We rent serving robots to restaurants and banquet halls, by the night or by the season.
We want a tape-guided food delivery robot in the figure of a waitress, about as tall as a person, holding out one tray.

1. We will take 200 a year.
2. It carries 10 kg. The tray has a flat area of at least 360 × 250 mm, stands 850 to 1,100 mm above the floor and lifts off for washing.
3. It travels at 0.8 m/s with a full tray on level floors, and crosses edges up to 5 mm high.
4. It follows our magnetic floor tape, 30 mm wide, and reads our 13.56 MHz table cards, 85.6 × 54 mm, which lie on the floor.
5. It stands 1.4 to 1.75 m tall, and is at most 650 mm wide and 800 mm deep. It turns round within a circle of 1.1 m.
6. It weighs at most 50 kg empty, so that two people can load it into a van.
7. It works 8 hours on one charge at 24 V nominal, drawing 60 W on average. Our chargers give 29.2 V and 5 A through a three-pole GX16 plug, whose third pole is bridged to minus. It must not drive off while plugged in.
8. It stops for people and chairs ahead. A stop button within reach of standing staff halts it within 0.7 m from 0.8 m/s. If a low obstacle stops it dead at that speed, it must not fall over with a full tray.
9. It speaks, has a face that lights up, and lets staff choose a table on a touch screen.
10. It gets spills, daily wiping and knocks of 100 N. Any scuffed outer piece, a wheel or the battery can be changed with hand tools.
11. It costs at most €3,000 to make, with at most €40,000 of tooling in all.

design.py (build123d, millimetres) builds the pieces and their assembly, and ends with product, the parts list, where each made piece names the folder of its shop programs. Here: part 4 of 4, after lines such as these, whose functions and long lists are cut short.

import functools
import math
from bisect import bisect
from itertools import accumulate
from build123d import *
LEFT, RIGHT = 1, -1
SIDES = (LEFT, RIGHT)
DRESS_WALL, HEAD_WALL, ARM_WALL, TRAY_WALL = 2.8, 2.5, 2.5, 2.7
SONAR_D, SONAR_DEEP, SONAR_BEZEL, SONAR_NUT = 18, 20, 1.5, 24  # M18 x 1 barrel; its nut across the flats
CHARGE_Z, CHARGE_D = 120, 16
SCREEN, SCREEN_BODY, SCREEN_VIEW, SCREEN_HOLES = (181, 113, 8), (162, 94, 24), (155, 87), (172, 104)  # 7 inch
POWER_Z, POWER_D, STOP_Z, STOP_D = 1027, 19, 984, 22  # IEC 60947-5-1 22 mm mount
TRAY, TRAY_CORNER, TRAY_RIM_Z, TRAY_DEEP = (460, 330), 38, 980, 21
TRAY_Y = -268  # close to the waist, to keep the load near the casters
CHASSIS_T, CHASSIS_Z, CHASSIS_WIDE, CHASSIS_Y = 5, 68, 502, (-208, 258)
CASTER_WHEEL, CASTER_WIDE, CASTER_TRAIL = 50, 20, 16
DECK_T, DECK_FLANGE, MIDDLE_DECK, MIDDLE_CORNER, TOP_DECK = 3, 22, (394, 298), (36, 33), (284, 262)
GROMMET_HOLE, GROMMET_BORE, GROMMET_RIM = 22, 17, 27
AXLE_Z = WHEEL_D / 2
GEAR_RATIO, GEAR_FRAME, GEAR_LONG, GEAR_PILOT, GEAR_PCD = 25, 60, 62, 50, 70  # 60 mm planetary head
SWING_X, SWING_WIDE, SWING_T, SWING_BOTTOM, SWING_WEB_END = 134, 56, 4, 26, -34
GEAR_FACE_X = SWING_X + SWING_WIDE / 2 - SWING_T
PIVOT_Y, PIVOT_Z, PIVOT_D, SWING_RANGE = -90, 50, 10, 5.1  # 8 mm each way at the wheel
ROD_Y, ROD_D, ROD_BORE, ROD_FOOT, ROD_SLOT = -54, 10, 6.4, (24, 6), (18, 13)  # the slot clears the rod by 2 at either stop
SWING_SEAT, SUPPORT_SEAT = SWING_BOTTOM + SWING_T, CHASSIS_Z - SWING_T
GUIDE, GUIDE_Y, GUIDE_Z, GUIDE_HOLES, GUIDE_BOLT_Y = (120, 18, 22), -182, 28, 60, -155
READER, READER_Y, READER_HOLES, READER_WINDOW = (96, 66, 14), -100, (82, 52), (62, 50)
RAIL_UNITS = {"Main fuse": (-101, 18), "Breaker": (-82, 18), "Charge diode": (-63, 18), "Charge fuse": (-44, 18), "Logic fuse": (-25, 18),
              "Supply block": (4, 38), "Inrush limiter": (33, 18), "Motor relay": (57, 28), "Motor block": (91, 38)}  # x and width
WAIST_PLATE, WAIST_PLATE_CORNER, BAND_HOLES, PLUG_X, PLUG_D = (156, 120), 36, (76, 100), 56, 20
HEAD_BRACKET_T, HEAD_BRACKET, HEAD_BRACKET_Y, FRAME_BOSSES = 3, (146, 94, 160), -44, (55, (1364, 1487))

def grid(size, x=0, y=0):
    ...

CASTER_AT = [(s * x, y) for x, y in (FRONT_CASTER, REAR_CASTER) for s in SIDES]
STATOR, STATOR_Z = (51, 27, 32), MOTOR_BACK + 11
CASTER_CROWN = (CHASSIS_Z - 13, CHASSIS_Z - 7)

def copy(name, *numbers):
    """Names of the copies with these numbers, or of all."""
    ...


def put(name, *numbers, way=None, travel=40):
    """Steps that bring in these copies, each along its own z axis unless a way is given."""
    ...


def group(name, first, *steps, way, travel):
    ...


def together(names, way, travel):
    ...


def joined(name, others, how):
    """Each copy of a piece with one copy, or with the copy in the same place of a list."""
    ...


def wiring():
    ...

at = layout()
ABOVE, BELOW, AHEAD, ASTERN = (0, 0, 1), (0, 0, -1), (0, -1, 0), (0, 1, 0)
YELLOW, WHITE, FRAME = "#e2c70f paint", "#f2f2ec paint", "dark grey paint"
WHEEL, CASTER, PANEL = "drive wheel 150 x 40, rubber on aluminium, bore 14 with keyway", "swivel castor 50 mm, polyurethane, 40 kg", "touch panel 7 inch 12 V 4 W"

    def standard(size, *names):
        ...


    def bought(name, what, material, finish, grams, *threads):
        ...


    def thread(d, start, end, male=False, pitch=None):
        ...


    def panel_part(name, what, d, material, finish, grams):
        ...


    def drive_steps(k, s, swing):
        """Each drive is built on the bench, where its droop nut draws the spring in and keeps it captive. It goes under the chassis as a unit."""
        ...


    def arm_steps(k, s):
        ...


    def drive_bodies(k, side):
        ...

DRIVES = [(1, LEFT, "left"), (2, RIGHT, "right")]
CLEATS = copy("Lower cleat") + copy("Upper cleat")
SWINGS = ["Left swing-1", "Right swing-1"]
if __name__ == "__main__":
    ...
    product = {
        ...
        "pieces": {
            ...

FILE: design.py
            **bought("Rail", "top-hat rail EN 60715 35 x 7.5", "steel", "zinc steel", 70),
            **bought("Brake resistor", "aluminium-clad braking resistor 6.8 ohm 50 W", "aluminium", "gold", 32),
            **bought("Converter 12 V", "DC converter 24 V to 12 V 3 A with remote on", "aluminium", "aluminium", 95), **bought("Converter 5 V", "DC converter 24 V to 5 V 3 A with remote on", "aluminium", "aluminium", 95),
            **bought("Radio module", "serial radio module 433 MHz 5 V 0.5 W", "ABS", "black plastic", 25), **bought("Voice module", "voice module with amplifier 5 V 6 W", "ABS", "black plastic", 35),
            **bought("Sonar hub", "four-channel ultrasonic controller 5 V 0.5 W", "ABS", "black plastic", 40),
            **panel_part("Sonar", "sealed ultrasonic sensor 40 kHz, M18 x 1 barrel with bezel", SONAR_D, "ABS", "black plastic", 10),
            **bought("Sonar sleeve", "rubber grommet for a 22 mm sensor hole", "rubber", "black rubber", 2),
            **bought("Guide sensor", "magnetic guide sensor, 8 points, 12 V 0.6 W", "aluminium", "black paint", 110,
                     *(thread(4, (s * GUIDE_HOLES / 2, GUIDE[1] / 2, GUIDE[2] / 2), (s * GUIDE_HOLES / 2, GUIDE[1] / 2 - 10, GUIDE[2] / 2)) for s in SIDES)),
            **bought("Card reader", "RFID reader 13.56 MHz 5 V 0.5 W", "ABS", "black plastic", 90, *(thread(4, (x, y, 0), (x, y, -10)) for x, y in grid(READER_HOLES))),
            **bought("Touch screen", PANEL, "ABS", "black plastic", 330, *(thread(3, (x, y, 0), (x, y, 6.5)) for x, y in grid(SCREEN_HOLES))), **bought("Screen glass", PANEL, "glass", "#1c2f8f plastic", 40),
            **bought("Eye display", "LED matrix display 2 x 8 x 8, red, 5 V 1.5 W", "FR4", "#8a1410 plastic", 60), **bought("Speaker", "loudspeaker 40 mm 4 ohm 3 W", "steel", "black paint", 28),
            **panel_part("Power button", "latching push button switch 19 mm with lit ring, 24 V 3 A", POWER_D, "stainless steel 304", "chrome", 20),
            **panel_part("Stop button", "emergency stop button switch 22 mm, latching, normally closed, 24 V 3 A", STOP_D, "PA6", "red plastic", 45),
            **panel_part("Charging socket", "keyed charging socket GX16, 3 poles, 7 A", CHARGE_D, "zinc", "nickel", 12),
            **panel_part("Waist plug", "keyed panel connector GX20, 14 poles, 5 A", PLUG_D, "zinc", "nickel", 25),
            **{name: piece for one, t in (("Chassis grommet", CHASSIS_T), ("Middle grommet", DECK_T), ("Top grommet", DECK_T), ("Loom bush", HEAD_BRACKET_T))
               for name, piece in bought(one, f"rubber grommet {GROMMET_BORE} x {GROMMET_HOLE} x {t}", "rubber", "black rubber", 2).items()},
            **bought("Socket cap", "rubber dust cap for a GX16 socket", "rubber", "black rubber", 2),
            **bought("Waist seal", "self-adhesive closed-cell EPDM foam tape 12 x 5", "foam", "white rubber", 7),
            **bought("Skirt washer", "self-adhesive rubber washer 5.5 x 16 x 2", "rubber", "black rubber", 0.5),
            **bought("Rod washer", "washer ISO 7094 M6, 6.6 x 22 x 2", "steel", "zinc steel", 5),
            **bought("Cable clip", "nylon P-clip 10 mm", "PA6", "white plastic", 1),
            **standard("ISO4762 M8x20", "Pillar screw", "Foot screw"),
            **standard("ISO4762 M6x16", "Shoulder screw"),
            **standard("ISO4762 M6x14", "Cap screw", "Support screw"),
            **standard("ISO4762 M5x12", "Gearhead screw"),
            **standard("ISO4762 M5x16", "Wheel screw"),
            **standard("ISO4762 M4x30", "Reader screw"),
            **standard("ISO4762 M4x12", "Neck screw"),
            **standard("ISO4762 M4x10", "Band screw", "Chest screw", "Guide bracket screw", "Face screw"),
            **standard("ISO4762 M4x8", "Guide screw", "Middle deck screw", "Top deck screw", "Rail screw", "Voice screw"),
            **standard("ISO7380 M6x60", "Rod screw"),
            **standard("ISO7380 M6x12", "Caster screw"),
            **standard("ISO7380 M5x12", "Bracket screw"), "Skirt screw": {"bought": "ISO7380 M5x12", "finish": YELLOW},
            **standard("ISO7380 M5x10", "Cradle screw", "Strap screw", "Keeper screw", "Carrier screw"),
            **standard("ISO7380 M4x10", "Hatch screw", "Seam screw", "Torso screw"),
            **standard("ISO7380 M3x8", "Screen screw", "Visor screw", "Head screw"),
            **standard("ISO7380 M3x6", "Board screw", "Eye screw"),
            **standard("TAPPING 3.5x9.5", "Clip screw"),
            **standard("ISO7040 M8", "Pivot nut", "Foot nut"),
            **standard("ISO7040 M6", "Droop nut"),
            **standard("ISO7089 M8", "Pivot washer"),
            **standard("ISO2338 5x8", "Support dowel"),
            **standard("ISO2338 5x10", "Shoulder dowel"),
            **standard("CLINCH M6", "Caster nut", "Support nut", "Cap nut", "Shoulder nut"),
            **standard("CLINCH M5", "Battery nut", "Bracket nut", "Skirt nut"),
            **standard("CLINCH M4", "Guide nut", "Middle deck nut", "Top deck nut", "Voice nut"),
            **standard("STANDOFF M3x12", "Board standoff"),
            **standard("STANDOFF M3x25", "Eye standoff"),
            **standard("INSERT M4x6", "Band insert", "Torso insert", "Hatch insert", "Seam insert", "Chest insert", "Face insert"),
            **standard("INSERT M3x4", "Visor insert", "Head insert"),
            **standard("FOOT 10x3", "Tray pad"),
        },
        "bodies": {
            "frame": ["Chassis-1"], **drive_bodies(1, "left"), **drive_bodies(2, "right"),
            **{f"caster fork {k}": [f"Caster fork-{k}"] for k in range(1, 5)}, **{f"caster wheel {k}": [f"Caster wheel-{k}"] for k in range(1, 5)}},
        # The screws of drives and frame that have no lock nut go in with medium threadlocker, which isn't listed as a join
        "joins": [
            *(join for name in ("Caster nut", "Bracket nut", "Battery nut", "Guide nut", "Chassis grommet") for join in joined(name, "Chassis-1", "press")),
            *(join for name in ("Middle deck nut", "Middle grommet") for join in joined(name, "Middle deck-1", "press")),
            *(join for name in ("Top deck nut", "Top grommet", "Board standoff") for join in joined(name, "Top deck-1", "press")),
            *(join for name in ("Voice nut", "Eye standoff", "Loom bush") for join in joined(name, "Head bracket-1", "press")), *joined("Cap nut", "Mast cap-1", "press"),
            *joined("Support nut", sorted(copy("Swing support") * 4), "press"), *joined("Support dowel", sorted(copy("Swing support") * 2), "press"),
            *joined("Skirt nut", copy("Skirt bracket"), "press"), *joined("Shoulder dowel", sorted(copy("Arm flange") * 2), "press"), *joined("Socket cap", "Charging socket-1", "press"),
            *joined("Shoulder nut", sorted(copy("Arm flange") * 3), "press"), *joined("Pivot bush", sorted(SWINGS * 2), "press"), *joined("Bump stop", copy("Spring rod"), "press"),
            *(join for name in (*RAIL_UNITS, "End clamp") for join in joined(name, "Rail-1", "snap")), *joined("Battery pad", "Battery cradle-1", "glue"), ["Screen glass-1", "Touch screen-1", "glue"],
            # MIG fillet welds
            *(join for name in ("Mast foot", "Mast cap", "Gusset") for join in joined(name, "Mast-1", "weld")), *joined("Gusset", "Mast foot-1", "weld"),
            *(join for name in ("Waist plate", "Neck plate", "Chest plate", "Crossbar") for join in joined(name, "Spine-1", "weld")), *joined("Shoulder plate", copy("Crossbar"), "weld"),
            *joined("Arm flange", copy("Arm tube"), "weld"), *joined("Tray post", sorted(copy("Arm tube") * 2), "weld"),
            *joined("Seam insert", [cleat for cleat in CLEATS for _ in range(2)], "press"),
            *joined("Band insert", "Waist band-1", "press"), *joined("Torso insert", ["Waist band-1"] * 4 + ["Neck-1"] * 2 + copy("Sleeve cleat"), "press"),
            *joined("Hatch insert", ["Lower ledge-1"] * 2 + ["Upper ledge-1"] * 2, "press"), *joined("Chest insert", "Chest block-1", "press"),
            *joined("Face insert", "Visor frame-1", "press"), *joined("Visor insert", "Visor frame-1", "press"), *joined("Head insert", "Head ring-1", "press"),
            # Methacrylate adhesive. Cleats, ledges and the chest block cure while screwed to their mating piece, which lines their inserts up with its holes.
            *([cleat, "Skirt front-1", "glue"] for cleat in CLEATS),
            *(join for name in ("Left flank cleat", "Right flank cleat", "Sleeve cleat") for join in joined(name, "Torso front-1", "glue")),
            ["Lower ledge-1", "Skirt back-1", "glue"], ["Upper ledge-1", "Skirt back-1", "glue"], ["Vent hood-1", "Hatch-1", "glue"], ["Chest block-1", "Torso front-1", "glue"],

            ["Visor frame-1", "Head front-1", "glue"], ["Visor-1", "Visor frame-1", "glue"], ["Head ring-1", "Head front-1", "glue"],
            ["Left ear-1", "Head back-1", "glue"], ["Right ear-1", "Head back-1", "glue"], *joined("Speaker", ["Left ear-1", "Right ear-1"], "glue"),
            *(join for rib in ("Upper rib", "Wrist rib", "Hand rib") for name in ("Arm tube", "Arm shell left", "Arm shell right") for join in joined(rib, copy(name), "glue")),
            *(join for shell in ("Arm shell left", "Arm shell right") for name in ("Outer arm cleat", "Inner arm cleat") for join in joined(name, copy(shell), "glue")),
            *(join for shell in ("Arm shell left", "Arm shell right") for join in joined("Tray post", sorted(copy(shell) * 2), "glue")),
            *joined("Arm shell left", copy("Arm shell right"), "glue"),
            *joined("Sonar sleeve", "Skirt front-1", "press"),
            # self-adhesive tape, washers and pads
            *joined("Waist seal", "Waist band-1", "glue"), *joined("Skirt washer", copy("Skirt bracket"), "glue"),
            *joined("Tray pad", "Tray carrier-1", "glue"), *(["Tray-1", pad, "rests"] for pad in copy("Tray pad"))],
        "joints": [
            *(joint for k, s, side in DRIVES for joint in (
                {"name": f"{side} suspension", "type": "hinge", "on": "frame", "moves": f"{side} swing", "at": [s * SWING_X, PIVOT_Y, PIVOT_Z], "axis": [1, 0, 0],
                 "range": [-SWING_RANGE, SWING_RANGE]},
                {"name": f"{side} wheel", "type": "hinge", "on": f"{side} swing", "moves": f"{side} wheel", "at": [s * GEAR_FACE_X, 0, AXLE_Z], "axis": [1, 0, 0]},
                {"name": f"{side} rotor", "type": "hinge", "on": f"{side} swing", "moves": f"{side} rotor", "at": [s * (GEAR_FACE_X + STATOR_Z), 0, AXLE_Z], "axis": [1, 0, 0]})),
            *(joint for k, (x, y) in enumerate(CASTER_AT, 1) for joint in (
                {"name": f"caster swivel {k}", "type": "hinge", "on": "frame", "moves": f"caster fork {k}", "at": [x, y, sum(CASTER_CROWN) / 2], "axis": [0, 0, 1]},
                {"name": f"caster wheel {k}", "type": "hinge", "on": f"caster fork {k}", "moves": f"caster wheel {k}", "at": [x, y + CASTER_TRAIL, CASTER_WHEEL / 2], "axis": [1, 0, 0]}))],
        "stops": [{"joint": f"{side} suspension", "at": end, "between": [f"{name}-{k}", f"Swing support-{k}"]}
                  for k, s, side in DRIVES for end, name in ((SWING_RANGE, "Bump stop"), (-SWING_RANGE, "Rod washer"))],
        "couples": [{"follows": f"{side} rotor", "drive": f"{side} wheel", "ratio": GEAR_RATIO, "between": [f"Motor rotor-{k}", f"Gearhead shaft-{k}"], "unit": True} for k, s, side in DRIVES],
        # 0.19 N m x 25 x 0.8 rated, and 2.4 times that at the driver's 8 A limit
        "drives": [{"joint": f"{side} wheel", "by": [f"Motor stator-{k}", f"Motor rotor-{k}"], "rated": 3.8, "peak": 9, "speed": 720, "brake": False} for k, s, side in DRIVES],
        "springs": [{"copy": f"Spring-{k}", "from": [f"{side} swing", [s * SWING_X, ROD_Y, SWING_SEAT]], "to": ["frame", [s * SWING_X, ROD_Y, SUPPORT_SEAT]]} for k, s, side in DRIVES],
        "rolls": {"along": list(AHEAD), "wheels": [*([f"{side} wheel", f"Tyre-{k}"] for k, s, side in DRIVES), *([f"caster wheel {k}", f"Caster wheel-{k}"] for k in range(1, 5))]},
        "tools": [{"on": "Tray-1", "at": [0, TRAY_Y, TRAY_RIM_Z - TRAY_DEEP + TRAY_WALL], "payload_kg": 10}],
        "carries": [{"on": ["Tray-1"], "newtons": 100}],
        # Supply block and motor block each have plus on their two front rows and minus on their two rear rows; the two minus poles are linked.
        # 24 V rail: battery (25.6 V, 40 Ah) - 20 A fuse - 16 A breaker - supply block, on 2.5 mm2; its minus goes straight to that block.
        # Charging, 29.2 V, 5 A: capped socket - blocking diode - 6 A fuse - supply block, on 0.75 mm2, so that the battery can't feed the socket's pins.
        #   The charger's plug bridges the third pole to minus, which reaches the main board on its own lead and holds the motor relay's transistor off.
        # Logic branch, 24 V, 1 A: supply block - 3 A fuse - both converters, and through the main board and the loom to the power button.
        # Motor rail, 24 V, 16 A peak: supply block - inrush limiter (26 A into empty capacitors) - motor relay, make contact to common - motor block -
        #   two drivers (8 A peak each, on 1.5 mm2). The relay's break contact lays the brake resistor from common to the motor block's minus.
        # Stop button: it opens the relay's coil (12 V, 0.1 A, also switched by a transistor of the main board) and, by a second transistor, both drivers'
        #   enable. The drivers report a live rail, so a welded contact is found and bars the next start.
        #   At the motors' top speed, 0.94 m/s, the resistor takes 2.3 A and brakes the loaded robot at 1.15 m/s2, which takes a friction of 0.3; this falls
        #   with the speed, and it stands after 0.68 m (0.56 m from 0.8 m/s, at which the drivers cap it). For obstacles the drivers brake at an even 1.1 m/s2.
        # Each motor: three phases (orange, 1.5 mm2) and Hall sensors with encoder (grey) to its driver, with a loop for the suspension.
        #   There is no holding brake: the tape is laid on level floors only.
        # 12 V rail, 3 A: converter - main board, guide sensor, relay coil, touch screen. The power button switches both converters on.
        # 5 V logic rail, 1 A: regulator on the main board - controller, card reader, sonar hub with its four sensors, radio, the drivers' inputs.
        # 5 V head rail, 3 A: converter - main board - mast loom - waist plug - voice module - eye display and both speakers.
        # Mast loom, 14 cores: main board - waist plug - touch screen, power button, stop button and head. There is no fan.
        "cables": wiring(),
        "order": [
            {"put": ["Chassis-1"]}, *(step for name in ("Caster nut", "Bracket nut", "Battery nut", "Guide nut", "Chassis grommet") for step in put(name, travel=15)),
            *(step for k in range(1, 5) for step in together([f"Caster {name}-{k}" for name in ("plate", "fork", "wheel")], BELOW, 40)), *put("Caster screw", travel=70),
            *group("guide", "Guide bracket-1", put("Guide sensor", way=AHEAD), put("Guide screw"), way=BELOW, travel=80), *put("Guide bracket screw", travel=60),
            *put("Reader spacer", travel=80), *put("Card reader", way=BELOW, travel=60), *put("Reader screw"),
            *(step for k in range(1, len(at["Skirt bracket"]) + 1)
              for step in group(f"skirt bracket {k}", f"Skirt bracket-{k}", put("Skirt nut", k, travel=10), put("Skirt washer", k, travel=10), way=BELOW, travel=40)),
            *put("Bracket screw"), *put("Lower pillar", travel=200), *put("Pillar screw", 1, 2, 3, 4), *drive_steps(1, LEFT, SWINGS[0]), *drive_steps(2, RIGHT, SWINGS[1]),
            *put("Battery cradle"), *put("Cradle screw"), *put("Battery pad"), *put("Battery", travel=100), *put("Battery strap", travel=190), *put("Strap screw", travel=190),
            *put("Battery keeper"), *put("Keeper screw", travel=190),
            *group("middle deck", "Middle deck-1", put("Middle deck nut"), put("Middle grommet"),
                   put("Upper pillar"), put("Pillar screw", 9, 10, 11, 12), put("Rail"), put("Rail screw"), *(put(name) for name in RAIL_UNITS), put("End clamp"),
                   put("Motor driver"), put("Sonar hub"), put("Brake resistor"), put("Middle deck screw"), way=ABOVE, travel=200),
            *put("Pillar screw", 5, 6, 7, 8),
            *group("top deck", "Top deck-1", put("Top deck nut"), put("Board standoff", way=BELOW), put("Top grommet"),
                   group("mast", "Mast-1", put("Mast foot", way=BELOW), put("Mast cap"), put("Gusset", 1, way=ASTERN, travel=110), put("Gusset", 2, way=AHEAD, travel=110),
                         put("Cap nut", travel=15), put("Cable clip", 1, 2, way=(1, 0, 0)), put("Clip screw", 1, 2), way=ABOVE, travel=40),
                   put("Foot screw"), put("Foot nut"), put("Converter 12 V"), put("Converter 5 V"), put("Radio module"), put("Top deck screw"), put("Main board"), put("Board screw"),
                   way=ABOVE, travel=60),
            *put("Pillar screw", 13, 14, 15, 16),
            *group("upper frame", "Spine-1", put("Waist plate", way=BELOW), put("Crossbar"), put("Shoulder plate", way=BELOW), put("Chest plate"), put("Neck plate"),
                   put("Waist plug"), put("Waist plug nut"), put("Cable clip", 3, way=ASTERN), put("Clip screw", 3),
                   group("band", "Waist band-1", put("Band insert"), put("Torso insert", 1, 2, 3, 4), [{"put": ["Waist seal-1"], "in_place": "wound"}], way=BELOW, travel=40),
                   put("Band screw"), way=ABOVE, travel=150),
            *put("Cap screw"), *arm_steps(1, LEFT), *arm_steps(2, RIGHT),
            *group("neck", "Neck-1", put("Torso insert", 5, 6), way=ABOVE, travel=190),
            *group("head bracket", "Head bracket-1", put("Voice nut"), put("Eye standoff", way=ASTERN), put("Eye display"), put("Eye screw"), way=ABOVE, travel=30),
            *put("Neck screw"), *put("Loom bush"), *put("Voice module", travel=90), *put("Voice screw", travel=90),
            *group("torso front", "Torso front-1", put("Chest block", way=ASTERN, travel=120), put("Chest insert"),
                   put("Left flank cleat", way=ASTERN), put("Right flank cleat", way=ASTERN),
                   *(group(f"sleeve cleat {k}", f"Sleeve cleat-{k}", put("Torso insert", 6 + k), way=ASTERN, travel=40) for k in (1, 2)), way=AHEAD, travel=460),
            *put("Chest screw"), *put("Torso screw", 1, 2),
            *group("torso back", "Torso back-1", together(["Touch screen-1", "Screen glass-1"], ASTERN, 50), put("Screen screw", travel=90),
                   put("Power button"), put("Power button nut", travel=90), put("Stop button"), put("Stop button nut", travel=90), way=ASTERN, travel=150),
            *put("Torso screw", 3, 4, 5, 6, 7, 8),
            *group("face", "Head front-1", group("visor frame", "Visor frame-1", put("Face insert"), put("Visor insert"), way=ASTERN, travel=130), put("Visor", way=AHEAD, travel=100),
                   put("Visor screw"), group("head ring", "Head ring-1", put("Head insert"), way=ASTERN, travel=40), way=AHEAD, travel=150), *put("Face screw", travel=90),
            *group("head back", "Head back-1", *(group(f"ear {k}", f"{side.title()} ear-1", put("Speaker", k, way=tuple(-at["Speaker"][k - 1].z_axis.direction)),
                                                       way=at["Speaker"][k - 1].z_axis.direction, travel=40) for k, s, side in DRIVES), way=ASTERN, travel=120),
            *put("Head screw"), *put("Tray carrier"), *put("Carrier screw"), *put("Tray pad", way=ABOVE), {"put": ["Tray-1"], "path": [[0, 0, 20], [0, -340, 0]]},
            # The skirt's halves go on last and all their screws go in from outside, so that they come off for service while the robot stands.
            *group("skirt front", "Skirt front-1",
                   *(group(f"cleat {k}", cleat, put("Seam insert", 2 * k - 1, 2 * k), way=ASTERN, travel=40) for k, cleat in enumerate(CLEATS, 1)),
                   put("Sonar sleeve"), put("Sonar"), put("Sonar nut"), way=AHEAD, travel=260),
            *put("Skirt screw", 1, 2),
            *group("skirt back", "Skirt back-1", *(put(name, way=AHEAD, travel=260) for name in ("Lower ledge", "Upper ledge")),
                   put("Hatch insert"), put("Charging socket"), put("Charging socket nut"), put("Socket cap"), way=ASTERN, travel=290),
            *put("Skirt screw", 3, 4, 5, 6), *put("Seam screw"), *group("hatch", "Hatch-1", put("Vent hood", way=ASTERN), way=ASTERN, travel=80), *put("Hatch screw")],
        "show": [
            {"move": {"roll": 450}, "seconds": 1},
            *({"move": {"roll": way, "left suspension": lift, "right suspension": lift}, "seconds": 0.25} for way, lift in ((560, SWING_RANGE), (670, 0))),
            {"move": {"roll": 1000}, "seconds": 0.8}, {"light": True, "seconds": 1},
            {"move": {"roll": 900, **{f"caster swivel {k}": 180 for k in range(1, 5)}}, "seconds": 0.7}, {"move": {"roll": 0}, "seconds": 2}],
        "spec": {
            "grams": 40000,
            "size": [None, None, 1560], "volts": 24, "watts": 60, "run_hours": 8},
    }
